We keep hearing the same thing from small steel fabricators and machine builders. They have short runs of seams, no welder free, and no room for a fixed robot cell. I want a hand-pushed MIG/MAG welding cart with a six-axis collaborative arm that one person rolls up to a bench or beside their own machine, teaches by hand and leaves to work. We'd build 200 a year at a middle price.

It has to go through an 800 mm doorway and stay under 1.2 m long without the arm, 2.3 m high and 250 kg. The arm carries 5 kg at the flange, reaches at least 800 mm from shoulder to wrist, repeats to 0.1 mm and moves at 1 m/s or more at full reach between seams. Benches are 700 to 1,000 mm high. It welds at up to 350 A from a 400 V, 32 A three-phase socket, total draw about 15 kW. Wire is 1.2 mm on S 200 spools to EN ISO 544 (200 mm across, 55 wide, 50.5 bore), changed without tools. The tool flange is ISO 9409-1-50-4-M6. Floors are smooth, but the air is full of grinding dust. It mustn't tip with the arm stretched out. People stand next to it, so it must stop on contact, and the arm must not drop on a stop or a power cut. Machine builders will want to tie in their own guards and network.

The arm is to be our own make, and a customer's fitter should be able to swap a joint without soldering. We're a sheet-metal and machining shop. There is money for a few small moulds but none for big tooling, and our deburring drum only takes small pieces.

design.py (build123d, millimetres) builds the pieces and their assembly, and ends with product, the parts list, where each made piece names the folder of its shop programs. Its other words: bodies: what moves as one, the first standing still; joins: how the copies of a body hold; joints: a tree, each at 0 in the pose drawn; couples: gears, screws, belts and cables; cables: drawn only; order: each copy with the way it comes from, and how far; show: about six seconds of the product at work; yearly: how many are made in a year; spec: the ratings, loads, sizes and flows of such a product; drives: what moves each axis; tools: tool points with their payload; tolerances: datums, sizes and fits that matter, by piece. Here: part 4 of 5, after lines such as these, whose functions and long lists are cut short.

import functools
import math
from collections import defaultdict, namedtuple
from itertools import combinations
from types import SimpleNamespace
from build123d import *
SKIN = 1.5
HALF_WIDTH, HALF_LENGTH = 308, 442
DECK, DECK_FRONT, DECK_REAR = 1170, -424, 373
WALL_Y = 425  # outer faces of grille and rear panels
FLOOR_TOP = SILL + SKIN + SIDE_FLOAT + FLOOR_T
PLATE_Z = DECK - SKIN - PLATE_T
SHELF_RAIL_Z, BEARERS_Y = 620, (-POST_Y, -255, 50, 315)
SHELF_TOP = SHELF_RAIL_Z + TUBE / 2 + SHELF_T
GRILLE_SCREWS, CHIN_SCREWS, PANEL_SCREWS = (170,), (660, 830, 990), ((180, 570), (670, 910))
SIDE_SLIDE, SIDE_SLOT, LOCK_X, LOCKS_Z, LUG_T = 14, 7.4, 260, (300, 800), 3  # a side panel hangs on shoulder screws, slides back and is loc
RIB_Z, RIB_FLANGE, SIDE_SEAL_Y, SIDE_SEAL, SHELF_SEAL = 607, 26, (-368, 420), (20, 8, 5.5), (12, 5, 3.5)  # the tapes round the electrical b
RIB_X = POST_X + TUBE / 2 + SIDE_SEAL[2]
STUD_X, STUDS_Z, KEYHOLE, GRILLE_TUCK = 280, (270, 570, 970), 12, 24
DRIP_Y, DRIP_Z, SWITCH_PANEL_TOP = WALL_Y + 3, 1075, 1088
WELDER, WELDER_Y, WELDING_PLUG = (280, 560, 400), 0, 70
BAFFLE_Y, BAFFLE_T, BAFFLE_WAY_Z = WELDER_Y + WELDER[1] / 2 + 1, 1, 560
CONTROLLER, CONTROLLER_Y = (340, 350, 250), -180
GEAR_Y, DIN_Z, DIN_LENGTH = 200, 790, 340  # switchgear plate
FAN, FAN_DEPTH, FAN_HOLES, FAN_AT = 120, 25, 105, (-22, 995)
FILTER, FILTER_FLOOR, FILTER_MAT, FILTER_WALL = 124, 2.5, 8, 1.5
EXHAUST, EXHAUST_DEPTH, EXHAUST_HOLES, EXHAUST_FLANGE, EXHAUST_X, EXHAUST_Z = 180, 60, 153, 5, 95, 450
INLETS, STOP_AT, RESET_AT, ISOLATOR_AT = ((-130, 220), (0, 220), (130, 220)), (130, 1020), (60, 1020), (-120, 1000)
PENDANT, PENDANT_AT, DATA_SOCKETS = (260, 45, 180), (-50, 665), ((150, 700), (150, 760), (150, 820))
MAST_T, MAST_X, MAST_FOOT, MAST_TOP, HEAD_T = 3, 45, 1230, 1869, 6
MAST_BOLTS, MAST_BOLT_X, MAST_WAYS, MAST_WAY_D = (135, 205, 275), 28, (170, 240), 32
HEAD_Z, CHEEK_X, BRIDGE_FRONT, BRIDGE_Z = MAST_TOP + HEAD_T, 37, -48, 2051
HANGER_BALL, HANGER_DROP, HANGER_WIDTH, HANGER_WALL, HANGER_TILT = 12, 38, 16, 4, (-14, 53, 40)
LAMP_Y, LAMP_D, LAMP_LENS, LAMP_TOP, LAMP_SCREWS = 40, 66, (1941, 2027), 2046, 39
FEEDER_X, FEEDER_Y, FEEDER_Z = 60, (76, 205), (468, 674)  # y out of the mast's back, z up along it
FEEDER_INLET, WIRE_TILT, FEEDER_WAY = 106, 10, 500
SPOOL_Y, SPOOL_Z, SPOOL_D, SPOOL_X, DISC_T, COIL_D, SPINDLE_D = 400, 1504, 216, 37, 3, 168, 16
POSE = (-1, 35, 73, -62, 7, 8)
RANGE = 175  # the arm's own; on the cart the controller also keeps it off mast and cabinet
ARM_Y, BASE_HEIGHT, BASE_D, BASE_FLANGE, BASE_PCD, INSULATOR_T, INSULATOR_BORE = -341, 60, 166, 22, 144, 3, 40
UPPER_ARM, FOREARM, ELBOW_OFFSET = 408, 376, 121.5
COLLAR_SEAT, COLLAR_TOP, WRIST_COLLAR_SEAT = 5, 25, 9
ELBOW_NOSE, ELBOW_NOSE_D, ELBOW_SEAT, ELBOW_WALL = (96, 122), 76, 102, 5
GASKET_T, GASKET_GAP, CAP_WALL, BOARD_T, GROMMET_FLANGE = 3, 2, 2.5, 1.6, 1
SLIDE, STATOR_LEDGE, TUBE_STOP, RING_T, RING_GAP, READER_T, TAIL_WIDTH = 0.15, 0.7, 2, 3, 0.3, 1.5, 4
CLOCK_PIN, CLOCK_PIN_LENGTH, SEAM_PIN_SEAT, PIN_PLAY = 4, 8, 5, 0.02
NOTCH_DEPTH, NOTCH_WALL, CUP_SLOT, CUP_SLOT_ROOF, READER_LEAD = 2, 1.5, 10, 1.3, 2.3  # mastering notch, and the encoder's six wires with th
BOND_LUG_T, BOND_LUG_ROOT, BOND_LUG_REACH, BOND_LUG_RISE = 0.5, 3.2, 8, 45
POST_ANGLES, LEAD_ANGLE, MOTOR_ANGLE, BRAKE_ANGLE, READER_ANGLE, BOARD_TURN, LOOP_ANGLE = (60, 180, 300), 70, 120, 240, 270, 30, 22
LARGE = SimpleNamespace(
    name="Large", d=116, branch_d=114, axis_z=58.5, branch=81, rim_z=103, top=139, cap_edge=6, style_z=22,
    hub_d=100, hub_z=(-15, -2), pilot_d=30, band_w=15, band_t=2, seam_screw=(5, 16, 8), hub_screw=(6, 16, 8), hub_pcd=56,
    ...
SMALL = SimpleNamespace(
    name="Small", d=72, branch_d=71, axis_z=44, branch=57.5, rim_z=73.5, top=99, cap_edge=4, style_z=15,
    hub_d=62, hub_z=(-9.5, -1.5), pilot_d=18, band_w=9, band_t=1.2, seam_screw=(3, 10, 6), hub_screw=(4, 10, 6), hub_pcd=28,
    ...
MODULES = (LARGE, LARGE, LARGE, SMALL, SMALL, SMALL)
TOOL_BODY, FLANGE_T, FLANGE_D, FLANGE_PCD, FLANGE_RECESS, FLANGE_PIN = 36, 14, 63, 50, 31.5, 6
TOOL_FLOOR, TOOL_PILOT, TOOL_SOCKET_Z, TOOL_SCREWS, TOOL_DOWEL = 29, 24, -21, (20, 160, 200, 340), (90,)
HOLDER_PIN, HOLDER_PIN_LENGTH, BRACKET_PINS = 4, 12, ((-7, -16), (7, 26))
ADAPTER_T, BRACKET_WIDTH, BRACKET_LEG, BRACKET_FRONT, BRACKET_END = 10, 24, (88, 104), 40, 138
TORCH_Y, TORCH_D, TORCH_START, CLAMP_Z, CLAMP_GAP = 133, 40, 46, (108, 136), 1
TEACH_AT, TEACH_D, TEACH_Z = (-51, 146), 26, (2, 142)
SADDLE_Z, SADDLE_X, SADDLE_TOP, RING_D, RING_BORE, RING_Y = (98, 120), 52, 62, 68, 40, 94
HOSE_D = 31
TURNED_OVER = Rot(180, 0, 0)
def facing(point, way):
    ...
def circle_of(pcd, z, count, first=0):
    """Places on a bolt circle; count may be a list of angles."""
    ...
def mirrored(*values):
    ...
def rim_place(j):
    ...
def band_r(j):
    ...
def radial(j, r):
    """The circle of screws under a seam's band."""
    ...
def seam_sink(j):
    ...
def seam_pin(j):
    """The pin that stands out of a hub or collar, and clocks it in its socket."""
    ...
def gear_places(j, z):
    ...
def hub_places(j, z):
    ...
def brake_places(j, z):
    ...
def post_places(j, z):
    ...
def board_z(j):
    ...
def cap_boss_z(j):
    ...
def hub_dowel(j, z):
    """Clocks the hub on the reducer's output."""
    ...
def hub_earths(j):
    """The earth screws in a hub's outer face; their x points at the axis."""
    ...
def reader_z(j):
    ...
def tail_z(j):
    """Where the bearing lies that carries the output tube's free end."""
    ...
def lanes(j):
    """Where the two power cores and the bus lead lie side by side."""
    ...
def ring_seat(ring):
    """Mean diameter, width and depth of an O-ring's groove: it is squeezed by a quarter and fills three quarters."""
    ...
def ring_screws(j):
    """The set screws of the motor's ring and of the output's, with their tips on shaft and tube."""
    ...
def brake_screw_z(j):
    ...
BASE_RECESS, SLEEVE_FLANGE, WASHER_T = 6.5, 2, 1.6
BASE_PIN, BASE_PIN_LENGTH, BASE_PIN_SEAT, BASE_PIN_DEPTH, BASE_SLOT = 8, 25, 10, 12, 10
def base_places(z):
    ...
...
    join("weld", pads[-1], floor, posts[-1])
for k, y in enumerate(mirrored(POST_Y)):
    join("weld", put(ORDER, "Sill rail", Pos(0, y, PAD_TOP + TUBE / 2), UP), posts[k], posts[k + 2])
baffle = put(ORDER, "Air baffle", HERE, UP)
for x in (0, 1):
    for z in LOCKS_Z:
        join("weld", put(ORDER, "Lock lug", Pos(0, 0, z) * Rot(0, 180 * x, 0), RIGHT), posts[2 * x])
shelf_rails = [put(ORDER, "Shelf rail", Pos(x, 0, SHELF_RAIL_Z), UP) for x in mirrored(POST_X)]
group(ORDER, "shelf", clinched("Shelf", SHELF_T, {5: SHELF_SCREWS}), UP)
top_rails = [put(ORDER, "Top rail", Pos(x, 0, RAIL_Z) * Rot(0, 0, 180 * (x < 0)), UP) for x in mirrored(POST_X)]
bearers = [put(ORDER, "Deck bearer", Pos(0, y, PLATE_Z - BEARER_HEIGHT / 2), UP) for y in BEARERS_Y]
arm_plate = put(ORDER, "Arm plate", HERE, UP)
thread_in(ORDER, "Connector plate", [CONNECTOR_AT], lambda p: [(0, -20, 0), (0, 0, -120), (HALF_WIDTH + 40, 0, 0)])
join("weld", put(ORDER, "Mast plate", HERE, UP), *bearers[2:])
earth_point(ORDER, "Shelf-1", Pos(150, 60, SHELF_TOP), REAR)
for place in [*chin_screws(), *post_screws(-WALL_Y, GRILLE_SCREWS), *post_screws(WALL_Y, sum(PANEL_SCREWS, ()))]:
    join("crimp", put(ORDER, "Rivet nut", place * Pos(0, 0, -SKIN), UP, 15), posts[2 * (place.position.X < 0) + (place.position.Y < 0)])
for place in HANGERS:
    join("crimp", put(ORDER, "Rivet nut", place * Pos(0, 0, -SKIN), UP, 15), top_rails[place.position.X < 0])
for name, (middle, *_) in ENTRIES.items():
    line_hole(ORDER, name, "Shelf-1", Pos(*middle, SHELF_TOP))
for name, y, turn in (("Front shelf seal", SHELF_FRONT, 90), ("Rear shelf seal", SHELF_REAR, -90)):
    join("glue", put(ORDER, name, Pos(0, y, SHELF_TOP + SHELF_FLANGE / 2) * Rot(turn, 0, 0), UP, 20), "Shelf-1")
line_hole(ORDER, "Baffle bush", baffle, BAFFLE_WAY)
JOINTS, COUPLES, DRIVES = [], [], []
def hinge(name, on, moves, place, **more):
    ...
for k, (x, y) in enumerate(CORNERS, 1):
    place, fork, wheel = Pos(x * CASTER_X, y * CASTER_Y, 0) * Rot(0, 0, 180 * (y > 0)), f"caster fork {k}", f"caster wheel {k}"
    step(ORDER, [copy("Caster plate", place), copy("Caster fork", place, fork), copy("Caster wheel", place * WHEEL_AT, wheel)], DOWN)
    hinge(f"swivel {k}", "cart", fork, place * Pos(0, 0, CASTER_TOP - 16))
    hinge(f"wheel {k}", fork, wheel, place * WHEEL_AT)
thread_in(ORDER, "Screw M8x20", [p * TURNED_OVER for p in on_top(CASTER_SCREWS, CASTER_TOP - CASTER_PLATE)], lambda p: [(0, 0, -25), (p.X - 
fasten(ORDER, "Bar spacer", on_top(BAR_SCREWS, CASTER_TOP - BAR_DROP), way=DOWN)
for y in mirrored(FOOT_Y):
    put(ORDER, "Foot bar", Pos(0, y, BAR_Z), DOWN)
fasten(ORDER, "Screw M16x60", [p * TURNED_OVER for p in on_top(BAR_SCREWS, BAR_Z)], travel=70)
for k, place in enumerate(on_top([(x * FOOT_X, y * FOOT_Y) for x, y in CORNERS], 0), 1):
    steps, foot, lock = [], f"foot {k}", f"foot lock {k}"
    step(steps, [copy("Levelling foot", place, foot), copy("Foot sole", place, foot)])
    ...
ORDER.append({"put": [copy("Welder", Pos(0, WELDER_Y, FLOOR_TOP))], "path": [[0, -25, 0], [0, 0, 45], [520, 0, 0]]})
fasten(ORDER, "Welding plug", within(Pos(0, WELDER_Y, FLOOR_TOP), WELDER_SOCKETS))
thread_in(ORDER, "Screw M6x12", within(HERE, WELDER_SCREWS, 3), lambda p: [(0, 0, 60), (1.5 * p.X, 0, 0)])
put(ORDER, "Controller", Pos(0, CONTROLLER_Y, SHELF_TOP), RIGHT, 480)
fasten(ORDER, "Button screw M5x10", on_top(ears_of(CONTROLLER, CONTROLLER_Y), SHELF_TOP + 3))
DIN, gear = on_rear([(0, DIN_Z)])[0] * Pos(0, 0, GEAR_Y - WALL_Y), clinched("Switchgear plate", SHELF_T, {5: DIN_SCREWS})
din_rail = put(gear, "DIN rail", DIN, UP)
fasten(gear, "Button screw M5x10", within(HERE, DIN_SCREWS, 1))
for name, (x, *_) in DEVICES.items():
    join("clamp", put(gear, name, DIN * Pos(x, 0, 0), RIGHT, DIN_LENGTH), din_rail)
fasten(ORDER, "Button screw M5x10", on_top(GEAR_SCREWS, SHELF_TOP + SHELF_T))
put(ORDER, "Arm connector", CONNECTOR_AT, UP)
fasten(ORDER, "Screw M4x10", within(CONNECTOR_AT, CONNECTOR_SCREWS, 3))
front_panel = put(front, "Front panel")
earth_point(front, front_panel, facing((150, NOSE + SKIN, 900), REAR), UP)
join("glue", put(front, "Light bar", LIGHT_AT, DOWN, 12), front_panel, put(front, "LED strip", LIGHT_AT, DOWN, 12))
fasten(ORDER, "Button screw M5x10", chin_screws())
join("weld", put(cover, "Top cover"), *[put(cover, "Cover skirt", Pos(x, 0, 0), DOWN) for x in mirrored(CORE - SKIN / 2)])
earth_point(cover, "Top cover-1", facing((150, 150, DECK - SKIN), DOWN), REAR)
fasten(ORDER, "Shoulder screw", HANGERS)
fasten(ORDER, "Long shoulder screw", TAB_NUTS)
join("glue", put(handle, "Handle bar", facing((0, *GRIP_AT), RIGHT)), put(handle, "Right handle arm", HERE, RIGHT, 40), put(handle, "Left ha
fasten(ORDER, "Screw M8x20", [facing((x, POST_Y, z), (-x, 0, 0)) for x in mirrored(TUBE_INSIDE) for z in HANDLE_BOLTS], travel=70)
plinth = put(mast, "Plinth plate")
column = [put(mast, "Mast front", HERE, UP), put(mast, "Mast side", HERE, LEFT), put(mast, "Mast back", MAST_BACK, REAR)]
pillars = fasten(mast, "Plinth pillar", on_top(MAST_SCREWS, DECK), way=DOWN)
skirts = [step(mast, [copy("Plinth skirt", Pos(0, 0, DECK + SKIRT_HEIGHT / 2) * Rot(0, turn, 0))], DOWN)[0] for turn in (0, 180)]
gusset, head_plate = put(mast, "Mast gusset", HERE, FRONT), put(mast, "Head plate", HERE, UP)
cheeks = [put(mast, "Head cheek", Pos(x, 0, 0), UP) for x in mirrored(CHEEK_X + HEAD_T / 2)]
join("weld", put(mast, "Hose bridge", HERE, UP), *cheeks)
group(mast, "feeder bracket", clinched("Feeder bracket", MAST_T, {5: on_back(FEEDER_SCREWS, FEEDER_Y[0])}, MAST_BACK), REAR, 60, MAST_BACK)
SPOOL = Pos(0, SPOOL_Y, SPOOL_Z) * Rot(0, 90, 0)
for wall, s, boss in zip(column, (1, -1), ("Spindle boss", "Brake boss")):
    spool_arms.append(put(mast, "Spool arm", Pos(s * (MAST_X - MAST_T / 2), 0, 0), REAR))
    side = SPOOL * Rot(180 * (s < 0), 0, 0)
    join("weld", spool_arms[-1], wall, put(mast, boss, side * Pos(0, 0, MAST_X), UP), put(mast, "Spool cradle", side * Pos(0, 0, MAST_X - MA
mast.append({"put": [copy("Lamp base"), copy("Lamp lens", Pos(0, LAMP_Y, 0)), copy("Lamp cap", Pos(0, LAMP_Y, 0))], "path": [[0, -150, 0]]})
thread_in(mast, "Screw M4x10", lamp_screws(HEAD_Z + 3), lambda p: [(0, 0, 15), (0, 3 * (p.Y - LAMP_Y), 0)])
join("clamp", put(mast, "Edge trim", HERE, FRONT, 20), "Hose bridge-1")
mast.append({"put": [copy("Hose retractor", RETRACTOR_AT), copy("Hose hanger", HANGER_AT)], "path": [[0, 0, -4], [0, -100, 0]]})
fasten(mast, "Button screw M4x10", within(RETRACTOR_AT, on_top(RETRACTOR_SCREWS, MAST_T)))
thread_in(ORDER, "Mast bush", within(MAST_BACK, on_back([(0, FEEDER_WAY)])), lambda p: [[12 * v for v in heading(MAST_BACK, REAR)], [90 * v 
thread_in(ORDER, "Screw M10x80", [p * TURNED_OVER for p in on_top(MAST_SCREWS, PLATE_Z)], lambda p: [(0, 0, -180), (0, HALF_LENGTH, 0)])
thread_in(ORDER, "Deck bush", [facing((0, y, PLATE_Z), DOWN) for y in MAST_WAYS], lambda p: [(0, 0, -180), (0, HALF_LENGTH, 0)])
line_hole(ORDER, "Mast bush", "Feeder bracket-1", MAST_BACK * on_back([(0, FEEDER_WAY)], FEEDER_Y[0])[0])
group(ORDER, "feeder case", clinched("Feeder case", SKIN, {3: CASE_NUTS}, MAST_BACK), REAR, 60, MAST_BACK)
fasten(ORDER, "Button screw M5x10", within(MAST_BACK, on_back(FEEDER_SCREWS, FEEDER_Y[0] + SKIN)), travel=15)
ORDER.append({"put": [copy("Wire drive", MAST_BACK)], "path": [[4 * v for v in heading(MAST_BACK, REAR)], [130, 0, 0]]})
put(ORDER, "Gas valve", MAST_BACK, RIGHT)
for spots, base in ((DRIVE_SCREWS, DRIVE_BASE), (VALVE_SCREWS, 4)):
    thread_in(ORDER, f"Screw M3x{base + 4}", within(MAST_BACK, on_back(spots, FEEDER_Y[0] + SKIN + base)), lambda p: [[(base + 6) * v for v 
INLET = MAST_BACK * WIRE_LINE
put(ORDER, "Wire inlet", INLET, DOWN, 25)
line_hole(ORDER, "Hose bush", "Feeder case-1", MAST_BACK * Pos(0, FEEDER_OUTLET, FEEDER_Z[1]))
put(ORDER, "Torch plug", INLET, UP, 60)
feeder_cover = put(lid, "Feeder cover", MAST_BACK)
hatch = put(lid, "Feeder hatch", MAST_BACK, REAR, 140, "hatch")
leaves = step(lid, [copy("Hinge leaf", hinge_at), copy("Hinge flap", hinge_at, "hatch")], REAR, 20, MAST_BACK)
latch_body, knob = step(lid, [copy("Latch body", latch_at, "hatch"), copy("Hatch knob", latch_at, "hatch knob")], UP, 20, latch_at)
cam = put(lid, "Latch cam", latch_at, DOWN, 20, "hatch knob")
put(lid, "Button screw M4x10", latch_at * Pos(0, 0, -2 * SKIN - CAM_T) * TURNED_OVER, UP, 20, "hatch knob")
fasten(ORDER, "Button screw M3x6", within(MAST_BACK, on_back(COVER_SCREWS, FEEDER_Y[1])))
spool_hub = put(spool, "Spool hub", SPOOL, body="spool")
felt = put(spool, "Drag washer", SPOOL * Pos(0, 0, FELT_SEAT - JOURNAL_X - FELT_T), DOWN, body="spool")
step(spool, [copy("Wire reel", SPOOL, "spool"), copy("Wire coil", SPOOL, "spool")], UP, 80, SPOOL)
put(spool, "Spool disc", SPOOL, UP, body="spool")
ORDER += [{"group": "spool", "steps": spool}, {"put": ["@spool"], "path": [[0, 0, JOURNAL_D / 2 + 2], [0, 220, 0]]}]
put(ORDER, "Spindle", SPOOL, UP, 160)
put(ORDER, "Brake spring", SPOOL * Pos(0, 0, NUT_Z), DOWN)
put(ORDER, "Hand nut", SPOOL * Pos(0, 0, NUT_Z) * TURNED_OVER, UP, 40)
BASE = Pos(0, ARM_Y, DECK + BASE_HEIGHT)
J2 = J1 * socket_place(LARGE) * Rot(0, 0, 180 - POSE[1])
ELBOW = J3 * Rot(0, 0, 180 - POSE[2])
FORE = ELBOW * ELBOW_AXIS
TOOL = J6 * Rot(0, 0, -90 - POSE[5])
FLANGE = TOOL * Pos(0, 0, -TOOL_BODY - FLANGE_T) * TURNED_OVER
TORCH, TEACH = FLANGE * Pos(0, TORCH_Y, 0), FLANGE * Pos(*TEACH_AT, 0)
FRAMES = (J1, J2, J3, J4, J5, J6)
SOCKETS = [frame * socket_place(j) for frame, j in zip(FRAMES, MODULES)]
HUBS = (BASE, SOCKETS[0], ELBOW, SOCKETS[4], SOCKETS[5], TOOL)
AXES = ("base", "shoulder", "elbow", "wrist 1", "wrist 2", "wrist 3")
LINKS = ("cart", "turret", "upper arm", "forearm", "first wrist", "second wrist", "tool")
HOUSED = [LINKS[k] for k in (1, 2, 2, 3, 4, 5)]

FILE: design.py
DRIVEN = [LINKS[k] for k in (0, 1, 3, 4, 5, 6)]
GROMMETS = ("Trunk grommet",) * 2 + ("Elbow grommet",) + ("Wrist grommet",) * 3
ZERO = [s * q for s, q in zip((1, -1, -1, 1, -1, -1), POSE)]


def board_place(k):
    return FRAMES[k] * Pos(0, 0, board_z(MODULES[k])) * Rot(0, 0, BOARD_TURN)


def board_lug(k):
    """The earth lug on the second post of board k, whose brass spacers are screwed into the housing's bare web."""
    return FRAMES[k] * post_places(MODULES[k], board_z(MODULES[k]) + BOARD_T)[1] * Rot(0, 0, 180)


def clock(steps, j, frame, spigot_name, body):
    join("press", spigot_name, put(steps, "Clocking dowel", frame * seam_pin(j) * Pos(0, 0, -SEAM_PIN_SEAT), UP, 15, body))


def module(k):
    """The steps that build joint k on the bench, with the leads through its hollow shaft and their plugs; there it is also run in and mastered."""
    j, frame, hub_frame, body, out, spinner = MODULES[k], FRAMES[k], HUBS[k], HOUSED[k], DRIVEN[k], AXES[k] + " rotor"
    steps, shaft_steps, carrier_steps, gear_steps, hub_steps, cup_steps = [], [], [], [], [], []
    lay = lambda where, piece, way, on=body, place=frame: put(where, f"{j.name} {piece}", place, way, j.top, on)
    bearing = lambda where, kind, z, way, on: step(where, [copy(f"{j.name} {kind}{ring} ring", frame * Pos(0, 0, z), b) for ring, b in (("inner", on), ("outer", body))], way, 50, frame)
    shell, windings = lay(steps, "housing", None), lay(steps, "stator", DOWN)  # the phases' contacts are clipped into their plug once they have passed the web
    join("glue", shell, windings)
    lay(steps, "wave spring", DOWN, place=frame * Pos(0, 0, j.web_z[0] + j.bearing[2]))
    spindle, magnets = lay(shaft_steps, "shaft", None, spinner), lay(shaft_steps, "rotor", UP, spinner)
    join("glue", spindle, magnets)
    front = lay(carrier_steps, "carrier", None)
    join("press", spindle, bearing(carrier_steps, "", j.front_z, DOWN, spinner)[0], bearing(shaft_steps, "", j.web_z[0], UP, spinner)[0])
    lay(carrier_steps, "snap ring", DOWN)
    group(shaft_steps, AXES[k] + " carrier", carrier_steps, DOWN, 50, frame)
    join("press", lay(shaft_steps, "shaft seal", DOWN, place=frame * Pos(0, 0, j.flange_z[1])), front)
    wave = lay(shaft_steps, "wave generator", DOWN, spinner)  # it comes loose with the reducer, and is pressed on while the shaft stands on the anvil
    join("press", wave, spindle, lay(shaft_steps, "tube seal", DOWN, spinner, frame * Pos(0, 0, j.out_top + 0.4)))
    group(steps, spinner, shaft_steps, DOWN, j.top, frame)
    gear = step(gear_steps, [copy(f"{j.name} flexspline", frame, body), copy(f"{j.name} circular spline", hub_frame, out)])
    # The anvil reaches the circular spline's back through the empty flexspline, so the dowel's force misses the crossed roller bearing.
    join("press", gear[1], put(gear_steps, "Clocking dowel", hub_frame * hub_dowel(j, j.hub_z[1] + CLOCK_PIN_LENGTH / 2), UP, 15, out))
    lay(gear_steps, "flange O-ring", UP, place=frame * Pos(0, 0, j.flange_z[1] - ring_seat(j.flange_ring)[2] / 2))
    lay(gear_steps, "hub O-ring", DOWN, out, hub_frame * Pos(0, 0, j.hub_z[1] + ring_seat(j.hub_ring)[2] / 2))
    group(steps, AXES[k] + " reducer", gear_steps, DOWN, 60, frame)  # greased, and slid over the wave generator while the shaft is turned slowly
    fasten(steps, "Screw M{}x{}".format(*j.gear_screw), within(frame, gear_places(j, j.flange_z[0])), body, 60)
    hub, tube = lay(hub_steps, "hub", None, out, hub_frame), lay(hub_steps, "output tube", UP, out, hub_frame)
    join("glue", tube, hub, put(hub_steps, f"{j.name} tube bush", hub_frame, DOWN, 10, out))
    clock(hub_steps, j, hub_frame, hub, out)
    group(steps, AXES[k] + " hub", hub_steps, DOWN, j.top, frame)
    fasten(steps, "Screw M{}x{}".format(*j.hub_screw), within(hub_frame, hub_places(j, j.hub_z[0] + j.hub_screw[0] + 0.3)), out)
    earths = within(hub_frame, hub_earths(j)[:2 if k == 0 else 1])
    fasten(steps, "Bond lug", earths, out, 15)
    fasten(steps, "Button screw M3x6", within(HERE, earths, BOND_LUG_T), out, 15)
    step(steps, [copy(f"{j.name} brake", frame, body), copy(f"{j.name} brake disc", frame, spinner)], UP, 60, frame)
    for ring, on, place in zip(("motor", "output"), (spinner, out), ring_screws(j)):
        lay(steps, f"{ring} encoder ring", UP, on)
        put(steps, "Set screw M2x3", frame * place, UP, 25, on)
    join("glue", lay(cup_steps, "encoder cup", None), lay(cup_steps, "encoder reader", DOWN))
    group(steps, AXES[k] + " encoder", cup_steps, UP, 60, frame)
    join("press", tube, bearing(steps, "tail ", tail_z(j), UP, out)[0])
    fasten(steps, f"Screw M3x{j.brake_screw}", within(frame, brake_places(j, brake_screw_z(j))), body)
    fasten(steps, f"Spacer M3x{j.post}", within(frame, post_places(j, j.web_z[1])), body, 50)
    drive_board = lay(steps, "drive board", UP, place=board_place(k))
    fasten(steps, "Washer M3", within(frame, post_places(j, board_z(j) + BOARD_T)[::2]), body, 15)
    put(steps, "Bond lug", board_lug(k), UP, 15, body)
    fasten(steps, f"Spacer M3x{j.post_upper}", within(frame, post_places(j, board_z(j) + BOARD_T + BOND_LUG_T)), body)
    join("snap", put(steps, GROMMETS[k], board_place(k), UP, 20, body), drive_board)
    hinge(AXES[k], LINKS[k], LINKS[k + 1], frame, range=[-RANGE - ZERO[k], RANGE - ZERO[k]])
    hinge(spinner, body, spinner, frame * Pos(0, 0, j.rotor_z[0]))
    COUPLES.append({"follows": spinner, "drive": AXES[k], "ratio": j.ratio if k > 1 else -j.ratio, "between": [wave, gear[k > 1]], "unit": True})
    DRIVES.append({"joint": AXES[k], "by": [windings, magnets], "rated": j.rated, "peak": j.peak, "speed": j.speed, "brake": True})
    return steps


def close_seam(steps, j, socket, body, band):
    fasten(steps, "Countersunk screw M{}x{}".format(*j.seam_screw), within(socket, radial(j, band_r(j) - seam_sink(j))), body, 20)
    steps.append({"put": [copy(band, socket, body)], "in_place": "wound"})  # the band is a closed ring, parked on the link and slid over the screws


join("press", arm_plate, *fasten(ORDER, "Ceramic dowel", within(Pos(0, ARM_Y, 0), base_pins(DECK - SKIN - BASE_PIN_SEAT))))
put(ORDER, "Insulating plate", Pos(0, ARM_Y, DECK), UP)
put(ORDER, "Base", BASE, UP)
for piece, z in (("Insulating sleeve", 0), ("Washer M8", SLEEVE_FLANGE), ("Screw M8x35", SLEEVE_FLANGE + WASHER_T)):
    fasten(ORDER, piece, within(BASE, base_places(BASE_FLANGE - BASE_HEIGHT - BASE_RECESS + z)))
shoulder = []
group(shoulder, "base joint", module(0))
group(shoulder, "shoulder joint", module(1), UP, 30, J2)
close_seam(shoulder, LARGE, SOCKETS[0], "turret", "Large orange band")
group(ORDER, "shoulder", shoulder, UP, 30)
close_seam(ORDER, LARGE, BASE, "cart", "Large black band")
put(ORDER, "Arm plug", CONNECTOR_AT, UP, 25)  # it came down through the deck on the base joint's leads, and is plugged in from the open side

upper, fore, tool, holder = [], [], [], []  # the links are TIG welded; both ends of each are then milled and drilled in one fixture
join("weld", put(upper, "Upper arm tube", SOCKETS[1] * Pos(0, 0, COLLAR_SEAT), body="upper arm"), *[put(upper, "Arm collar", s, DOWN, 40, "upper arm") for s in SOCKETS[1:3]])
for k in (1, 2):
    clock(upper, LARGE, SOCKETS[k], f"Arm collar-{k}", "upper arm")
group(ORDER, "upper arm", upper, UP, 30, SOCKETS[1])
close_seam(ORDER, LARGE, SOCKETS[1], "upper arm", "Large orange band")
group(ORDER, "elbow joint", module(2), DOWN, 30, SOCKETS[2])
close_seam(ORDER, LARGE, SOCKETS[2], "upper arm", "Large orange band")
elbow = put(fore, "Elbow", ELBOW, body="forearm")
join("weld", put(fore, "Forearm tube", FORE * Pos(0, 0, ELBOW_SEAT), UP, 40, "forearm"), elbow, put(fore, "Wrist collar", SOCKETS[3], DOWN, 40, "forearm"))
clock(fore, SMALL, SOCKETS[3], "Wrist collar-1", "forearm")
group(ORDER, "forearm", fore, DOWN, 30, ELBOW)
close_seam(ORDER, LARGE, ELBOW, "forearm", "Large orange band")
for k, band in ((3, "Small orange band"), (4, "Small black band"), (5, "Small orange band")):
    group(ORDER, AXES[k] + " joint", module(k), DOWN, 20, SOCKETS[k])
    close_seam(ORDER, SMALL, SOCKETS[k], HOUSED[k], band)
flange = put(tool, "Tool flange", FLANGE, body="tool")
join("press", flange, *fasten(tool, "Clocking dowel", within(TOOL, circle_of(TOOL_SCREW_PCD, -TOOL_BODY - CLOCK_PIN_LENGTH / 2, TOOL_DOWEL)), "tool", 15))
put(tool, "Tool body", TOOL, UP, 20, "tool")
fasten(tool, "Screw M4x14", within(TOOL, circle_of(TOOL_SCREW_PCD, -TOOL_FLOOR, TOOL_SCREWS)), "tool")
put(tool, "Tool socket", TOOL * TOOL_SOCKET, UP, 15, "tool")
group(ORDER, "flange", tool, DOWN, 20, TOOL)
close_seam(ORDER, SMALL, TOOL, "tool", "Small black band")
# The caps go on last, when the leads from joint to joint have been plugged in on top of the boards.
for k, (j, frame, body) in enumerate(zip(MODULES, FRAMES, HOUSED)):
    step(ORDER, [copy(f"{j.name} gasket", frame * rim_place(j), body)], UP, 80, frame)
    put(ORDER, "Orange cap" if k == 4 else f"{j.name} cap", frame, UP, 80, body)
    fasten(ORDER, "Screw M3x8", within(frame, post_places(j, cap_boss_z(j) + CAP_WALL)), body)

join("press", put(ORDER, "Dowel", FLANGE * circle_of(FLANGE_PCD, -6, [90])[0], UP, 15, "tool"), flange)
join("press", put(holder, "Torch adapter", FLANGE, body="tool"), *fasten(holder, "Holder dowel", within(FLANGE, on_top(BRACKET_PINS, ADAPTER_T), -HOLDER_PIN_LENGTH / 2), "tool", 15))
put(holder, "Torch bracket", FLANGE, UP, 20, "tool")
fasten(holder, "Screw M6x20", within(FLANGE, bracket_screws(2.2)), "tool")
pinned = []
clamp = put(pinned, "Torch clamp", FLANGE, body="tool")
join("press", clamp, *fasten(pinned, "Holder dowel", within(FLANGE, clamp_pins(), -HOLDER_PIN_LENGTH / 2) + within(FLANGE, [TORCH_PIN], -HOLDER_PIN_LENGTH), "tool", 15))
group(holder, "torch clamp", pinned, REAR, 20, FLANGE)
fasten(holder, "Screw M5x16", within(FLANGE, clamp_bolts(BRACKET_LEG[0] + 7)), "tool", 25)
group(ORDER, "torch holder", holder, UP, 20, FLANGE)
fasten(ORDER, "Screw M6x12", within(FLANGE, circle_of(FLANGE_PCD, ADAPTER_T - 6.2, 4, 45)), "tool")
torch = step(ORDER, [copy("Torch", TORCH, "tool"), copy("Gas nozzle", TORCH * NOZZLE_AT, "tool")], REAR, 40, FLANGE)[0]
for held, cap_name, (centre, d) in zip((torch, put(ORDER, "Teaching grip", TEACH, REAR, 40, "tool")), ("Torch clamp cap", "Grip clamp cap"), CLAMPS):
    join("clamp", held, put(ORDER, cap_name, FLANGE, REAR, 40, "tool"), clamp)
    fasten(ORDER, "Screw M4x16", within(FLANGE, pinch_screws(centre, d, CLAMP_CAP - 4)), "tool")
hose_holder = []
saddle = put(hose_holder, "Hose saddle", FORE, body="forearm")
put(hose_holder, "Hose ring", FORE, REAR, 20, "forearm")
put(hose_holder, "Screw M6x20", FORE * ring_screw(ELBOW_NOSE_D / 2 + 12), UP, 30, "forearm")
group(ORDER, "hose holder", hose_holder, REAR, 60, FORE)
join("clamp", elbow, saddle, put(ORDER, "Hose strap", FORE, FRONT, 50, "forearm"))
fasten(ORDER, "Screw M5x25", within(FORE, saddle_screws(SADDLE_SEAT)), "forearm", 60)

# Side panels and grille go on when the arm is plugged in.
for name, s in (("Right side panel", 1), ("Left side panel", -1)):
    side, turn = [], 90 - 90 * s
    panel = put(side, name)
    rear_end = put(side, "Side rear end", Pos(0, HALF_LENGTH - SKIN / 2, 0) * Rot(0, 0, turn), LEFT)
    join("weld", panel, rear_end, put(side, "Side front end", Pos(0, SIDE_FRONT + SKIN / 2, 0) * Rot(0, 0, turn), LEFT),
         put(side, "Side knee", KNEE_AT * Rot(0, turn, 0), LEFT, 80), rib := put(side, "Side rib", Pos(0, 0, RIB_Z) * Rot(0, 0, turn), LEFT, 80))
    locks = [facing((s * LOCK_X, HALF_LENGTH, z), REAR) for z in LOCKS_Z]
    join("press", rear_end, *fasten(side, "Clinch nut M5", [p * TURNED_OVER for p in within(HERE, locks, -SKIN)], travel=8))
    earth_point(side, rib, Pos(s * STUD_X, 40, RIB_Z + SKIN / 2), REAR)
    join("glue", put(side, "Side seal", Pos(s * RIB_X, sum(SIDE_SEAL_Y) / 2, SHELF_RAIL_Z) * Rot(0, 0, -90 * s) * Rot(90, 0, 0), UP, 20), rib)
    ORDER += [{"group": name.lower(), "steps": side}, {"put": ["@" + name.lower()], "path": [[0, -SIDE_SLIDE, 0], [120 * s, 0, 0]]}]
    fasten(ORDER, "Button screw M5x10", within(HERE, locks, LUG_T))
# The surround lifts off its keyholes. Two screws then free the grille, before the welder's front, and two at the rear each side panel.
ORDER.append({"put": [copy("Grille")], "path": [[0, 0, -GRILLE_TUCK - 4], [0, -80, 0]]})
fasten(ORDER, "Button screw M5x10", post_screws(-WALL_Y, GRILLE_SCREWS))
surround, studs = [], [facing((x, SIDE_FRONT, z), REAR) for x in mirrored(STUD_X) for z in STUDS_Z]
join("weld", put(surround, "Front surround", body="surround"), *fasten(surround, "Keyhole stud", studs, "surround"))
ORDER += [{"group": "surround", "steps": surround}, {"put": ["@surround"], "path": [[0, 0, KEYHOLE], [0, -80, 0]]}]
hinge("surround", "cart", "surround", Pos(0, SIDE_FRONT, STUDS_Z[1]), type="slide", range=[0, KEYHOLE + 2.7], lifts_off=True)

# The rear panels close the cabinet.
fans, switches = [], []
earth_point(fans, put(fans, "Fan panel"), facing((170, WALL_Y - SKIN, 570), FRONT), LEFT)
fasten(fans, "Exhaust fan", within(HERE, on_rear(EXHAUSTS), -SKIN), way=DOWN)
fasten(fans, "Button screw M4x12", EXHAUST_SCREWS)
fasten(fans, "Nut M4", [p * TURNED_OVER for p in within(HERE, EXHAUST_SCREWS, -SKIN - EXHAUST_FLANGE)], travel=70)
earth_point(switches, put(switches, "Switch panel"), facing((170, WALL_Y - SKIN, 860), FRONT), UP)
put(switches, "Isolator", on_rear([ISOLATOR_AT])[0] * Pos(0, 0, -SKIN), DOWN)
fasten(switches, "Button screw M4x10", ISOLATOR_SCREWS)
put(switches, "Fan", on_rear([FAN_AT])[0] * Pos(0, 0, -SKIN), DOWN)
FILTER_AT = on_rear([FAN_AT])[0]
filter_frame = put(switches, "Filter frame", FILTER_AT, UP)
fasten(switches, "Button screw M4x35", within(HERE, FAN_SCREWS, FILTER_FLOOR))
fasten(switches, "Nut M4", [p * TURNED_OVER for p in within(HERE, FAN_SCREWS, -SKIN - FAN_DEPTH)])
put(switches, "Filter mat", FILTER_AT, UP)
join("snap", put(switches, "Filter cover", FILTER_AT, UP), filter_frame)
pocket = put(switches, "Pendant pocket", PENDANT_PLACE, REAR)
join("weld", pocket, "Switch panel-1")
FITTINGS = dict(zip(("Mains gland", "Gas inlet", "Work lead socket", "Stop button", "Reset button", "Pendant socket", "Network socket", "Safety socket"), [*INLETS, STOP_AT, RESET_AT, *DATA_SOCKETS]))
for name, at in FITTINGS.items():
    steps, place = fans if at in INLETS else switches, on_rear([at])[0]
    put(steps, name, place, UP)
    put(steps, f"Lock nut M{GLAND_THREAD if 'gland' in name else FITTING_THREAD}", place * Pos(0, 0, -SKIN - 5), DOWN)
group(ORDER, "fan panel", fans, REAR, 90)
ORDER += [{"group": "switch panel", "steps": switches},
          {"put": ["@switch panel"], "turn": {"at": [0, WALL_Y, SWITCH_PANEL_TOP], "axis": RIGHT, "angle": 5}, "path": [[0, 0, DRIP_Z - SWITCH_PANEL_TOP - 1], [0, 110, 0]]}]
fasten(ORDER, "Button screw M5x10", post_screws(WALL_Y, sum(PANEL_SCREWS, ())))
join("rests", put(ORDER, "Teach pendant", PENDANT_PLACE, UP, 80), pocket)


# ---------------------------------------------------------------- cables
def via(body, frame, at, way):
    return [body, point(frame, *at), heading(frame, way)]


def backward(points):
    return [[body, at, [-v for v in way]] for body, at, way in points[::-1]]


def cable(d, finish, points):
    CABLES.append({"d": d, "finish": finish + " rubber" * (finish != "copper"), "through": points})


def lead(d, finish, *points):
    """A cable in the cabinet, through (point, direction) pairs."""
    cable(d, finish, [via("cart", HERE, at, way) for at, way in points])


def plug_core(at, plug, lane, way):
    """Where the core of lane 0 or 1 leaves the mouth of a socket on the board, and where it leaves the plug's tail."""
    (x, y), (u, v), side = at, way[:2], (lane - 0.5) * plug.pitch
    return [(x + u * reach - v * side, y + v * reach + u * side, BOARD_T + plug.height) for reach in (plug.mouth, plug.tail)]


def down_the_shaft(k, x, y):
    """From the place x, y in the grommet of board k to the hub; on the way the leads twist about each other as the joint stands."""
    top, low = board_place(k) * Pos(0, 0, -8), HUBS[k] * Pos(0, 0, MODULES[k].hub_z[0] + 2) * Rot(0, 0, 90)
    between = top.inverse() * low
    return [via(HOUSED[k], board_place(k), (x, y, BOARD_T + GROMMET_FLANGE), DOWN),
            *[via(HOUSED[k], top * Rot(0, 0, share * between.orientation.Z), (x, y, share * between.position.Z), DOWN) for share in (0, 0.25, 0.5, 0.75)], via(DRIVEN[k], low, (x, y, 0), DOWN)]


def shaft_way(k, lane, size):
    """From a socket on top of board k, in a loop to the grommet and down the hollow shaft to the hub."""
    j, x, r = MODULES[k], lanes(size)[lane], 3.1 * size.core_d
    top = BOARD_T + GROMMET_FLANGE
    if lane == 2:
        u, v = j.bus_plugs[0]
        way = [((u, v, top), UP), (((u + x) / 2, v / 2, top + r), (x - u, -v, 0))]
    else:
        mouth, tail = plug_core(j.shaft_plug if size is j else j.wrist_plug, size.plug, lane, FRONT)
        half = (x - tail[0]) / 2
        way = [(mouth, FRONT), (tail, FRONT), ((x - half, tail[1] - half, (tail[2] + top + r) / 2), (1, 0, 0.1)), ((x, tail[1], top + r), REAR), ((x, -r, top + r), REAR)]
    return [*[via(HOUSED[k], board_place(k), *p) for p in way], *down_the_shaft(k, x, 0)]


def branch_way(k, lane):
    """From a socket on top of board k, down through the board's notch and the housing's slot into the branch."""
    j = MODULES[k]
    x, y, r = (j.way[1] + j.room_d / 2) / 2, lanes(j)[lane], 3.4 * j.core_d
    p, q, _ = point(Rot(0, 0, -BOARD_TURN), x, y, 0)
    if lane == 2:
        (u, v), top = j.bus_plugs[1], BOARD_T + GROMMET_FLANGE
        way, drop = [((u, v, top), UP), (((u + p) / 2, (v + q) / 2, top + 3.1 * j.core_d), (p - u, q - v, 0))], top
    else:
        mouth = plug_core(j.branch_plug, j.plug, lane, RIGHT)[0]
        way, drop = [(mouth, RIGHT), ((p - r, q, mouth[2]), RIGHT)], mouth[2] - r
    return [*[via(HOUSED[k], board_place(k), *p) for p in way], via(HOUSED[k], FRAMES[k], (x, y, board_z(j) + drop), DOWN), via(HOUSED[k], FRAMES[k], (x, y, j.axis_z + r), DOWN), via(HOUSED[k], FRAMES[k], (x + r, y, j.axis_z), RIGHT)]


def earth_link(k, size):
    """From the lug on board k, through grommet and hollow shaft, to the lug on its hub: it bridges the joint's bearing."""
    j, lane, r = MODULES[k], lanes(size)[2], 3.1 * size.earth_d
    top, face, end = BOARD_T + GROMMET_FLANGE, j.hub_z[0], (0, 0, BOND_LUG_REACH)
    post = point(Rot(0, 0, -BOARD_TURN) * post_places(j, 0)[1])
    way = (Vector(0, lane, 0) - Vector(post)).normalized()
    return [via(HOUSED[k], board_lug(k) * BOND_BARREL, end, UP), via(HOUSED[k], board_place(k), (-r * way.X, lane - r * way.Y, top + r), way),
            *down_the_shaft(k, 0, lane), via(DRIVEN[k], HUBS[k], (-lane, 0, face - 1.1), DOWN),
            via(DRIVEN[k], HUBS[k], (-lane - r, 0, face - 1.1 - r), LEFT), via(DRIVEN[k], HUBS[k] * hub_earths(j)[0] * BOND_BARREL, end, DOWN)]


def in_housing(k, r, angle, z, way):
    """A point by radius and angle; RIGHT points outward and REAR round the axis."""
    return via(HOUSED[k], FRAMES[k] * Rot(0, 0, angle), (r, 0, z), way)


def service_loop(k, d, angle, span, start, ring):
    """From start (radius and z), span before the socket at angle under board k: out to the radius ring, down, round and up, so that the board lifts while it is plugged."""
    j, (r, z), bend = MODULES[k], start, 3.05 * d
    floor, low = j.web_z[1] + d / 2 + 0.3, abs(ring - j.plug_r * complex(math.cos(math.radians(span)), math.sin(math.radians(span)))) / 2
    middle, across_it = [(Vector(j.plug_r, 0, 0) + side * Vector(ring, 0, 0).rotate(Axis.Z, -span)) / 2 for side in (1, -1)]
    return [in_housing(k, r, angle - span, z, RIGHT), in_housing(k, ring - bend, angle - span, z, RIGHT), in_housing(k, ring, angle - span, z - bend, DOWN), in_housing(k, ring, angle - span, floor + low, DOWN),
            via(HOUSED[k], FRAMES[k] * Rot(0, 0, angle), (middle.X, middle.Y, floor), across_it), *[in_housing(k, j.plug_r, angle, height, UP) for height in (floor + low, board_z(j))]]


def phase_loop(k, lane):
    """One of the motor's cores: up through the web, over, down and up again into its plug. With this slack the board is lifted clear of the rim, and the plug is mated and unlatched in the hand."""
    j, (d, pitch, height) = MODULES[k], MODULES[k].phases
    root, floor, crest = j.lead[1] + 0.4, j.web_z[1] + d / 2 + 0.3, board_z(j) - 5
    r, hole, pin, turn = root + (1 - lane) * (d + 0.2), LEAD_ANGLE - math.degrees(lane * d / root), MOTOR_ANGLE + math.degrees(lane * pitch / j.plug_r), LEAD_ANGLE + LOOP_ANGLE - 1
    bend, low = r * math.radians(turn - LEAD_ANGLE) / 2, min(r * math.radians(pin - turn) / 2, board_z(j) - height - floor)
    return [in_housing(k, *p) for p in ((root, hole, j.stator_z[1], UP), (root, hole, j.web_z[1], UP), (r, LEAD_ANGLE, crest - bend, UP), (r, (LEAD_ANGLE + turn) / 2, crest, REAR), (r, turn, crest - bend, DOWN),
                                        (r, turn, floor + low, DOWN), (r, (turn + pin) / 2, floor, REAR), (j.plug_r, pin, floor + low, UP), (j.plug_r, pin, board_z(j), UP))]


def to_arm_plug(side):
    """From the arm's plug, in a bight and up through the deck; side sets the core beside the others."""
    bight = ARM_PLUG_BIGHT - side
    end = point(CONNECTOR_AT, 0, 0, ARM_PLUG_END)[1]
    return [via("cart", HERE, *p) for p in (((0, end, CONNECTOR_Z + side), FRONT), ((0, end - bight, CONNECTOR_Z + side + bight), UP), ((0, ARM_Y + side, PLATE_Z - 40), UP), ((0, ARM_Y + side, DECK + INSULATOR_T), UP))]


# The leads through a hollow shaft belong to that joint, and get their plugs on the bench; no plug has to pass the shaft again.
# As a seam is closed, their free plugs are drawn through the next housing's branch and its board's notch, and plugged in under its cap.
# The base joint's end in the arm plug, which passes base, insulating plate and deck; the last joint's plugs into the back of the tool socket.
for lane, finish in enumerate(("black", "red", "grey")):
    y, v = lanes(LARGE)[lane], lanes(SMALL)[lane]
    cable(LARGE.core_d, finish, to_arm_plug(y) + backward(shaft_way(0, lane, LARGE)))
    cable(LARGE.core_d, finish, branch_way(0, lane) + backward(shaft_way(1, lane, LARGE)))
    cable(LARGE.core_d, finish, [*branch_way(1, lane), via("upper arm", SOCKETS[1], (y, 0, UPPER_ARM / 2 - LARGE.branch), UP), *backward(branch_way(2, lane))])
    cable(SMALL.core_d, finish, [*shaft_way(2, lane, SMALL), via("forearm", FORE, (0, v, 60), UP), *backward(branch_way(3, lane))])
    for k in (3, 4):
        cable(SMALL.core_d, finish, shaft_way(k, lane, SMALL) + backward(branch_way(k + 1, lane)))
cable(LARGE.core_d, "green", [*to_arm_plug(2 * lanes(LARGE)[2]), via("cart", BASE * hub_earths(LARGE)[1] * BOND_BARREL, (0, 0, BOND_LUG_REACH), DOWN)])
TOOL_SLACK = (((0, 11, -21), REAR), ((9, 19, -21), RIGHT), ((18, 10, -21), FRONT), ((9, 0, -21), (-6, -1, 0)))
cable(SMALL.core_d, "grey", [*shaft_way(5, 2, SMALL), *[via("tool", TOOL, *p) for p in TOOL_SLACK], *[via("tool", TOOL * TOOL_SOCKET, (0, 0, z), UP) for z in (-24, -9)]])
for k, j in enumerate(MODULES):
    size = LARGE if k < 2 else SMALL
    cable(size.earth_d, "green", earth_link(k, size))
    for lane in (-1, 0, 1):
        cable(j.phases[0], "black", phase_loop(k, lane))
    cable(1.5, "blue", service_loop(k, 1.5, BRAKE_ANGLE, LOOP_ANGLE, (j.brake_d / 2, j.brake_top - 1), j.plug_r + 1))
    cable(READER_LEAD, "white", service_loop(k, READER_LEAD, READER_ANGLE, j.reader_loop[0], (j.ring_d / 2 - 0.5, reader_z(j) + READER_T + READER_LEAD / 2), j.reader_loop[1]))

# The torch hose carries wire liner, welding current, gas, and the leads of grip and shock sensor.
# Its slack hangs in one loop to the left of the head, from the bridge to the hanger; it is laid straight, without twist, and curls so by itself
# As the arm reaches out or down, it draws the hanger away on the retractor's cord and the loop opens; the spring takes it up again.
HOSE_LOOP = (((-6, -181, 1908), (-0.13, 0, -1)), ((-211, -148, 1751), (-1, 0.58, 0.08)), ((-296, 133, 1849), (0.28, 0.76, 1)), ((-214, 139, 2007), (0.9, -0.8, 1)))
HOSE_Z = BRIDGE_Z + HOSE_D / 2 + 1
cable(HOSE_D, "black", [via("cart", INLET, (0, 0, TORCH_PLUG_END), UP), via("cart", INLET, (0, 0, TORCH_PLUG_END + 12), UP), via("cart", HERE, (0, 140, 2036), (0, -4, 3.3)), via("cart", HERE, (0, 50, HOSE_Z + 3), FRONT),
                        via("cart", HERE, (0, -50, HOSE_Z + 1), (-0.1, -1, -0.2)), *[via("cart", HERE, *p) for p in HOSE_LOOP], via("cart", HANGER_AT, (0, 0, -HANGER_DROP), FRONT),
                        via("cart", HERE, (-35, -234, 1825), (0.25, -0.45, -1)), via("forearm", FORE, (-19, 83, -7), (0.1, 0.3, 1)),
                        via("forearm", FORE, (0, RING_Y - 3, sum(SADDLE_Z) / 2), (0.2, 0, 1)), via("forearm", FORE, (25, 85, 360), (-0.55, 0.15, 1)), via("forearm", FORE, (-80, 165, 500), (-0.5, 0.2, 1)),
                        via("tool", TORCH, (0, 0, TORCH_START), UP)])
cable(4, "black", [via("tool", TEACH, (0, 0, TEACH_Z[0] - 8), DOWN), via("tool", TEACH, (12, -14, TEACH_Z[0] - 26), (1, -1, 0)), via("tool", TORCH, (-16, -16, -20), (1, -1, 0))])

cable(1.2, "copper", [via("cart", SPOOL * Rot(0, 0, 19), (0, -COIL_D / 2, 0), LEFT), *[via("cart", INLET, (0, 0, z), UP) for z in (-82, GUIDE_THREAD[1] + 2)]])


# Supply rails, and what hangs on them:
#   400 V 32 A: mains gland, isolator, welder breaker, contactor, welder.
#   230 V 10 A: control breaker, then the controller and the auxiliary supply.
#   Earth: from the mains cable to the earth block, and from there to a stud on the frame and on each panel near mains.
#     Grille and mast are bonded by their screws on bare seats, welder and controller by their mains leads; the controller earths its 0 V.
#     The arm stands on insulation, and has one earth: from the earth block through connector and plug, 4 mm2 to a screw in the base joint's hub.
#     In each joint a link of 2.5 or 1.5 mm2 bridges the bearing from hub to housing, and each seam is screwed metal on metal, as far as the flange.
#   48 V, fused 30 A in the controller (1500 W, 2000 W for a second): arm connector and arm plug, then two 4 mm2 cores with XT60 plugs from board to board as far as the elbow.
#     There a 12 A fuse feeds the wrists (9.2 A at their peak) through two 1.5 mm2 cores with XT30 plugs. Base, shoulder and elbow take 9.1 A each at rated load and speed.
#     The rail leaves the controller through two contactors in series. On the arm's side of them a brake chopper takes what the motors feed back, and holds the rail at 53 V.
#     Each drive board feeds its motor (three phases) and its encoder reader (5 V). The bus lead beside the cores carries CAN and the brakes' feed, and ends at the tool socket.
#   24 V 10 A: auxiliary supply, terminal block, then safety relay, light bar and the three fans, each behind its own 3.15 A fuse.
#   48 V for the brakes (0.75 A), apart from the motors' rail: from the controller's supply through the brake fuse (1 A) and a delayed contact of the safety relay to the arm connector.
#     Each board switches its own coil, which a diode and a 30 V suppressor in series quench, so that the brake closes in about 20 ms.
#   Welder: welding current and the feeder's lead (wire drive, gas valve) rise in the mast; the return ends at the work lead socket.
#   The stop buttons on the panel and on the pendant, and whatever is plugged into the safety socket, lie in series in both channels of the safety relay.
#     Stop category 1: its instant contacts drop the welder's contactor and tell the controller, which halts the arm under power and closes the brakes;
#     0.5 s later its delayed contacts drop the contactors of the motors' rail and cut the brakes' feed, whatever the boards do.
#     If the mains fail, the arm supply says so and holds for 20 ms at full load (0.1 s at the arm's usual 300 W): the drives carry the arm until the brakes have closed.
#   The controller has leads to pendant and network sockets, and switches the lamp while the arm or the arc is live.
#   Teaching grip and shock sensor reach the controller through the torch hose and a signal lead in the mast.
# Air: the welder breathes through grille and side vents, and the exhaust fans draw it out behind the baffle. Shelf, seals and entries shut the electrical bay off from this stream;
#   the small fan blows filtered air into the bay, which leaves by the slots beside the switch panel's lips, so that no dust comes in.
# Gas runs from the inlet up the mast to the valve, on to the torch socket, and through the hose to the nozzle.
OUTLET_Y, OUTLET_Z, INLET_Y, INLET_Z = WELDER_Y - WELDER[1] / 2 - 20 - WELDING_PLUG, FLOOR_TOP + 200, WELDER_Y + WELDER[1] / 2 + 20, FLOOR_TOP + 340
PLUG_Y, (PLUG_Z, LOW_PLUG_Z), BUTTON_Y = CONTROLLER_Y + CONTROLLER[1] / 2 + 18, [SHELF_TOP + z for z in PLUG_ROWS], WALL_Y - 45


def terminal(device, side, y=30, x=0):
    """Where a lead leaves the top (1) or the bottom (-1) of a device on the rail."""
    middle, _, height, _ = DEVICES[device]
    return (middle + x, GEAR_Y + y, DIN_Z + side * height / 2), (0, 0, side)


def into(end):
    return end[0], [-v for v in end[1]]


def through_shelf(name, way):
    """Straight through the lead's hole in its sealed entry."""
    x, y, _ = next(leads[name] for *_, leads in ENTRIES.values() if name in leads)
    return [((x, y, SHELF_TOP - 2 + side * 5 * way[2]), way) for side in (-1, 1)]


def up_the_mast(x, y, z):
    """From under the deck to the feeder; x, y and z set the lead beside the others."""
    way = MAST_WAYS[y > 0]
    return [((x, way, PLATE_Z - 90), UP), ((x, way, MAST_FOOT + 20), UP), ((x, 76 + 6 * y, 1610 + z), UP),
            *[(point(MAST_BACK, x, out, FEEDER_WAY + z), heading(MAST_BACK, REAR)) for out in (-5, FEEDER_Y[0] + 5)]]


def through_baffle(x, z, way):
    return (x, BAFFLE_Y, BAFFLE_WAY_Z + z), way


def into_connector(x, y):
    return point(CONNECTOR_AT, x, y, -CONNECTOR_BACK), FRONT


def in_feeder(at, way):
    return point(MAST_BACK, *at), heading(MAST_BACK, way)


lead(20, "black", ((INLETS[0][0], WALL_Y - 14, INLETS[0][1]), FRONT), *[((INLETS[0][0], 340, z), UP) for z in (291, 478)], *through_shelf("mains", UP), ((ISOLATOR_AT[0], 388, 920), UP), ((ISOLATOR_AT[0], 388, ISOLATOR_AT[1] - 32), UP))
lead(12, "black", ((ISOLATOR_AT[0], WALL_Y - SKIN - 70, ISOLATOR_AT[1]), FRONT), into(terminal("Welder breaker", 1)))
lead(7, "black", ((ISOLATOR_AT[0] + 18, WALL_Y - SKIN - 70, ISOLATOR_AT[1]), FRONT), into(terminal("Control breaker", 1)))
lead(12, "black", terminal("Welder breaker", -1), ((-74, GEAR_Y + 45, 695), RIGHT), into(terminal("Contactor", -1, 55)))
lead(12, "black", terminal("Contactor", 1, 45), ((-12, 290, 885), REAR), ((4, 342, 830), DOWN), *through_shelf("welder", DOWN), ((WELDER_OUTLETS[1], 344, INLET_Z + 44), DOWN), ((WELDER_OUTLETS[1], INLET_Y, INLET_Z), FRONT))
lead(7, "black", terminal("Control breaker", -1, 20, -8), ((-150, 222, 712), LEFT), ((-205, 190, 740), FRONT), ((CONTROLLER_PLUGS[0], PLUG_Y, PLUG_Z), FRONT))
lead(6, "black", terminal("Control breaker", -1, 16, 8), ((-8, GEAR_Y + 16, 700), RIGHT), into(terminal("Auxiliary supply", -1, 16)))
lead(5, "red", terminal("Auxiliary supply", -1, 40), ((76, GEAR_Y + 30, 712), RIGHT), into(terminal("Terminal block", -1, 16, -18)))
lead(5, "green", LUGS["Shelf-1"], ((194, 190, 670), REAR), ((160, 222, 705), UP), into(terminal("Earth block", -1, 12)))
lead(5, "green", LUGS["Fan panel-1"], ((70, 385, 590), (-3, -3, 1)), *through_shelf("earth", UP), ((100, 290, 680), (3, -2, 0.5)), into(terminal("Earth block", -1, 22)))
MAINS_EARTH = (ISOLATOR_AT[0] + 7, 388, 930), RIGHT
for (x, y), points in zip([(x, y) for y in (22, 10) for x in (-8, 0, 8)], (
        [MAINS_EARTH, ((100, 300, 930), (2, -1, 0))], [LUGS["Top cover-1"], ((155, 222, 1080), DOWN)], [LUGS["Switch panel-1"], ((166, 330, 930), FRONT)],
        [LUGS["Side rib-2"], ((-STUD_X, 100, 680), UP), ((-STUD_X, 105, 920), UP), ((-230, 110, 985), RIGHT), ((90, 130, 985), RIGHT)], [LUGS["Front panel-1"], ((152, -400, 960), REAR), ((155, 140, 950), REAR)],
        [LUGS["Side rib-1"], ((STUD_X, 100, 680), UP), ((STUD_X, 120, 910), UP), ((240, 150, 965), (-2, 1, 0))])):
    lead(5, "green", *points, ((DEVICES["Earth block"][0] + x, GEAR_Y + y, 880), DOWN), into(terminal("Earth block", 1, y, x)))
lead(4, "red", terminal("Terminal block", 1, 16, -24), ((50, GEAR_Y + 16, 880), LEFT), into(terminal("Safety relay", 1, 16)))
lead(4, "yellow", terminal("Safety relay", -1, 80), ((-6, GEAR_Y + 76, 718), LEFT), into(terminal("Contactor", -1, 68, 4)))
lead(5, "yellow", ((STOP_AT[0], BUTTON_Y, STOP_AT[1]), FRONT), into(terminal("Safety relay", 1, 80)))
lead(4, "yellow", ((RESET_AT[0], BUTTON_Y, RESET_AT[1]), FRONT), into(terminal("Safety relay", 1, 60)))
lead(5, "yellow", terminal("Safety relay", 1, 36), ((30, 190, 915), FRONT), ((CONTROLLER_PLUGS[3], PLUG_Y, PLUG_Z), FRONT))
lead(10, "black", ((CONTROLLER_PLUGS[1], PLUG_Y, PLUG_Z), REAR), ((-60, 65, 885), UP), ((-50, 0, 950), FRONT), into_connector(-6, -3))
lead(6, "green", ((CONTROLLER_PLUGS[2], PLUG_Y, PLUG_Z), REAR), ((0, 68, 780), DOWN), *through_shelf("link", DOWN), ((0, 160, 535), REAR), through_baffle(0, -25, REAR), ((15, 322, 490), DOWN), ((30, INLET_Y - 20, INLET_Z), FRONT))
lead(14, "black", ((WELDER_OUTLETS[0], OUTLET_Y, OUTLET_Z), FRONT), ((70, -414, 349), UP), ((70, -414, 470), UP), ((60, -330, 575), REAR), ((-10, 20, 570), REAR), *through_shelf("welding", UP),
     *up_the_mast(-7, -1, 0), in_feeder((-34, 125, DRIVE_FOOT), UP))
lead(14, "black", ((WELDER_OUTLETS[1], OUTLET_Y, OUTLET_Z), FRONT), ((-70, -414, 349), UP), ((-70, -414, 454), UP), ((-70, -330, 524), REAR), ((24, 160, 552), REAR), through_baffle(24, -8, REAR), ((50, 340, 490), DOWN), ((130, 340, 280), DOWN),
     ((INLETS[2][0], WALL_Y - 30, INLETS[2][1]), REAR))
lead(8, "blue", ((INLETS[1][0], WALL_Y - 30, INLETS[1][1]), FRONT), ((-10, 350, 265), UP), ((-22, 320, 520), UP), through_baffle(-20, 0, FRONT), ((-10, 200, 575), FRONT), *through_shelf("gas", UP),
     *up_the_mast(8, 1, -7), in_feeder((VALVE_SCREWS[0][0] - 16, 112, FEEDER_WAY - 7), RIGHT))
lead(6, "blue", in_feeder((44, FEEDER_Y[0] + SKIN + 50, FEEDER_WAY), REAR), *[in_feeder((40, 188, z), UP) for z in (560, 585)], (point(INLET, TORCH_SOCKET_D / 2, 0, TORCH_SOCKET_Z[0] + 7), LEFT))
lead(4, "yellow", ((CONTROLLER_PLUGS[4], PLUG_Y, PLUG_Z), REAR), ((110, 80, 885), UP), *up_the_mast(-1, 1, 12), in_feeder((-15, 96, DRIVE_FOOT), UP))
lead(7, "grey", ((WELDER_OUTLETS[0], INLET_Y, INLET_Z), REAR), ((70, 326, 470), UP), ((62, 326, 530), UP), through_baffle(12, 20, FRONT), ((20, 200, 585), FRONT), *through_shelf("feeder", UP),
     *up_the_mast(8, -1, 8), in_feeder((18, 104, DRIVE_FOOT), UP))
lead(3, "grey", in_feeder((26, 104, DRIVE_FOOT + 6), RIGHT), in_feeder((VALVE_SCREWS[0][0] - 8, 112, VALVE_SCREWS[1][1] - 6), DOWN))
for k, (finish, u) in enumerate((("red", 0), ("blue", 2.5))):
    lead(2, finish, terminal("Terminal block", 1, 20, 8 + u), ((140 + u, 170, 930), FRONT), ((130 + u, -370, 930), FRONT), ((130 + u, -415, 860), DOWN), *through_shelf(f"light {k}", DOWN),
         (point(LIGHT_AT, 130 + u, 0, -SKIN - 7), heading(LIGHT_AT)))
    for (x, z), at, fan in zip(EXHAUSTS, (8, -6), (k, k + 2)):
        lead(2, finish, terminal("Terminal block", -1, 20, at + u), *through_shelf(f"fan {fan}", DOWN), ((math.copysign(45, x) + u, 385, 575 + u), (x, 0, 0)), ((x + u, WALL_Y - 30, z + EXHAUST / 2 - 0.5), DOWN))
    lead(2, finish, terminal("Terminal block", 1, 20, u - 8), ((80 + u, 300, 870), (-1, 2, 0)), ((FAN_AT[0] + 45 + u, WALL_Y - 15, FAN_AT[1] - FAN / 2), UP))
    lead(2, finish, ((CONTROLLER_PLUGS[1] + u, PLUG_Y, LOW_PLUG_Z), REAR), ((u - 40, 120, 880), UP), *[((u - 8, MAST_WAYS[1], z), UP) for z in (PLATE_Z - 90, MAST_FOOT + 20)], ((u - 20, 60, 1650), UP),
         *[((u, LAMP_Y, z), UP) for z in (MAST_TOP - 20, HEAD_Z)])
lead(4, "red", terminal("Safety relay", 1, 48, -6), ((6, 190, 935), FRONT), into_connector(6, -4))
lead(4, "red", ((CONTROLLER_PLUGS[0], PLUG_Y, LOW_PLUG_Z), REAR), ((-140, 100, 830), (-0.2, 0.5, 1)), ((-153, 185, 890), REAR), into(terminal("Brake fuse", 1, 22)))
lead(4, "red", terminal("Brake fuse", -1, 30), ((-140, 262, 700), (1, 1, -1)), ((-60, 275, 675), RIGHT), ((0, 262, 700), (1, -0.6, 2)), into(terminal("Safety relay", -1, 56, -4)))
lead(5, "green", terminal("Earth block", 1, 16), ((155, 216, 985), UP), ((155, 186, 1015), FRONT), ((105, 20, 1015), (-1, -2, 0)), into_connector(4, 6))
pendant, network, safety = [(x, WALL_Y - 30, z) for x, z in DATA_SOCKETS]
lead(6, "black", (pendant, FRONT), ((215, 250, 725), FRONT), ((215, 130, 735), FRONT), ((CONTROLLER_PLUGS[3], PLUG_Y, LOW_PLUG_Z), FRONT))
lead(6, "blue", (network, FRONT), ((215, 250, 770), FRONT), ((215, 130, 770), FRONT), ((CONTROLLER_PLUGS[4], PLUG_Y, LOW_PLUG_Z), FRONT))
lead(4, "yellow", ((pendant[0] - 5, *pendant[1:]), FRONT), ((70, 320, 700), (-1, -1, 0)), into(terminal("Safety relay", -1, 90, 6)))
lead(5, "yellow", (safety, FRONT), ((70, 335, 885), (-1, -1, 0)), into(terminal("Safety relay", 1, 90, 6)))
lead(8, "black", (point(PENDANT_PLACE, PENDANT[0] / 2, 25, 120), RIGHT), ((130, 500, 745), DOWN), ((DATA_SOCKETS[0][0], WALL_Y + 24, DATA_SOCKETS[0][1]), FRONT))


def copies(piece, shape):
    return [place * shape for place in PLACES[piece]]


if __name__ == "__main__":
    assembly = Compound(children=[
        *copies("Floor", make_floor()),  # Floor
        *copies("Clinch nut M5", clinch_nut(5, 8.7, 2)),  # Clinch nut M5
        *copies("Clinch nut M6", clinch_nut(6, 11, 4)),  # Clinch nut M6
        *copies("Corner pad", make_corner_pad()),  # Corner pad
        *copies("Rear post", make_rear_post()),  # Rear post
        *copies("Front post", make_front_post()),  # Front post
        *copies("Sill rail", make_sill_rail()),  # Sill rail
        *copies("Air baffle", make_air_baffle()),  # Air baffle
        *copies("Lock lug", make_lock_lug()),  # Lock lug
        *copies("Shelf rail", make_shelf_rail()),  # Shelf rail
        *copies("Shelf", make_shelf()),  # Shelf
        *copies("Top rail", make_top_rail()),  # Top rail
        *copies("Deck bearer", make_deck_bearer()),  # Deck bearer
        *copies("Arm plate", make_arm_plate()),  # Arm plate
        *copies("Connector plate", make_connector_plate()),  # Connector plate
        *copies("Mast plate", make_mast_plate()),  # Mast plate
        *copies("Earth stud", make_earth_stud()),  # Earth stud
        *copies("Serrated washer", make_serrated_washer()),  # Serrated washer
        *copies("Earth lug", make_earth_lug()),  # Earth lug
        *copies("Nut M5", nut(5)),  # Nut M5
        *copies("Rivet nut", make_rivet_nut()),  # Rivet nut
        *copies("Mast entry", cable_entry(*ENTRIES["Mast entry"])),  # Mast entry
        *copies("Mains entry", cable_entry(*ENTRIES["Mains entry"])),  # Mains entry
        *copies("Light entry", cable_entry(*ENTRIES["Light entry"])),  # Light entry
        *copies("Front shelf seal", foam_tape(SHELF_SEAL, 2 * SHELF_NOSE - 1)),  # Front shelf seal
        *copies("Rear shelf seal", foam_tape(SHELF_SEAL, 2 * SHELF_TONGUE)),  # Rear shelf seal
        *copies("Baffle bush", bush(SHELF_WAY_D, BAFFLE_T)),  # Baffle bush
        *copies("Caster plate", make_caster_plate()),  # Caster plate
        *copies("Caster fork", make_caster_fork()),  # Caster fork
        *copies("Caster wheel", make_caster_wheel()),  # Caster wheel
        *copies("Screw M8x20", cap_screw(8, 20)),  # Screw M8x20
        *copies("Levelling foot", make_levelling_foot()),  # Levelling foot
        *copies("Foot sole", make_foot_sole()),  # Foot sole
        *copies("Lock nut M16", nut(16)),  # Lock nut M16
        *copies("Bar spacer", make_bar_spacer()),  # Bar spacer
        *copies("Foot bar", make_foot_bar()),  # Foot bar
        *copies("Screw M16x60", cap_screw(16, 60)),  # Screw M16x60
        *copies("Welder", make_welder()),  # Welder
        *copies("Welding plug", make_welding_plug()),  # Welding plug
        *copies("Screw M6x12", cap_screw(6, 12)),  # Screw M6x12
        *copies("Controller", make_controller()),  # Controller
        *copies("Button screw M5x10", button_screw(5, 10)),  # Button screw M5x10
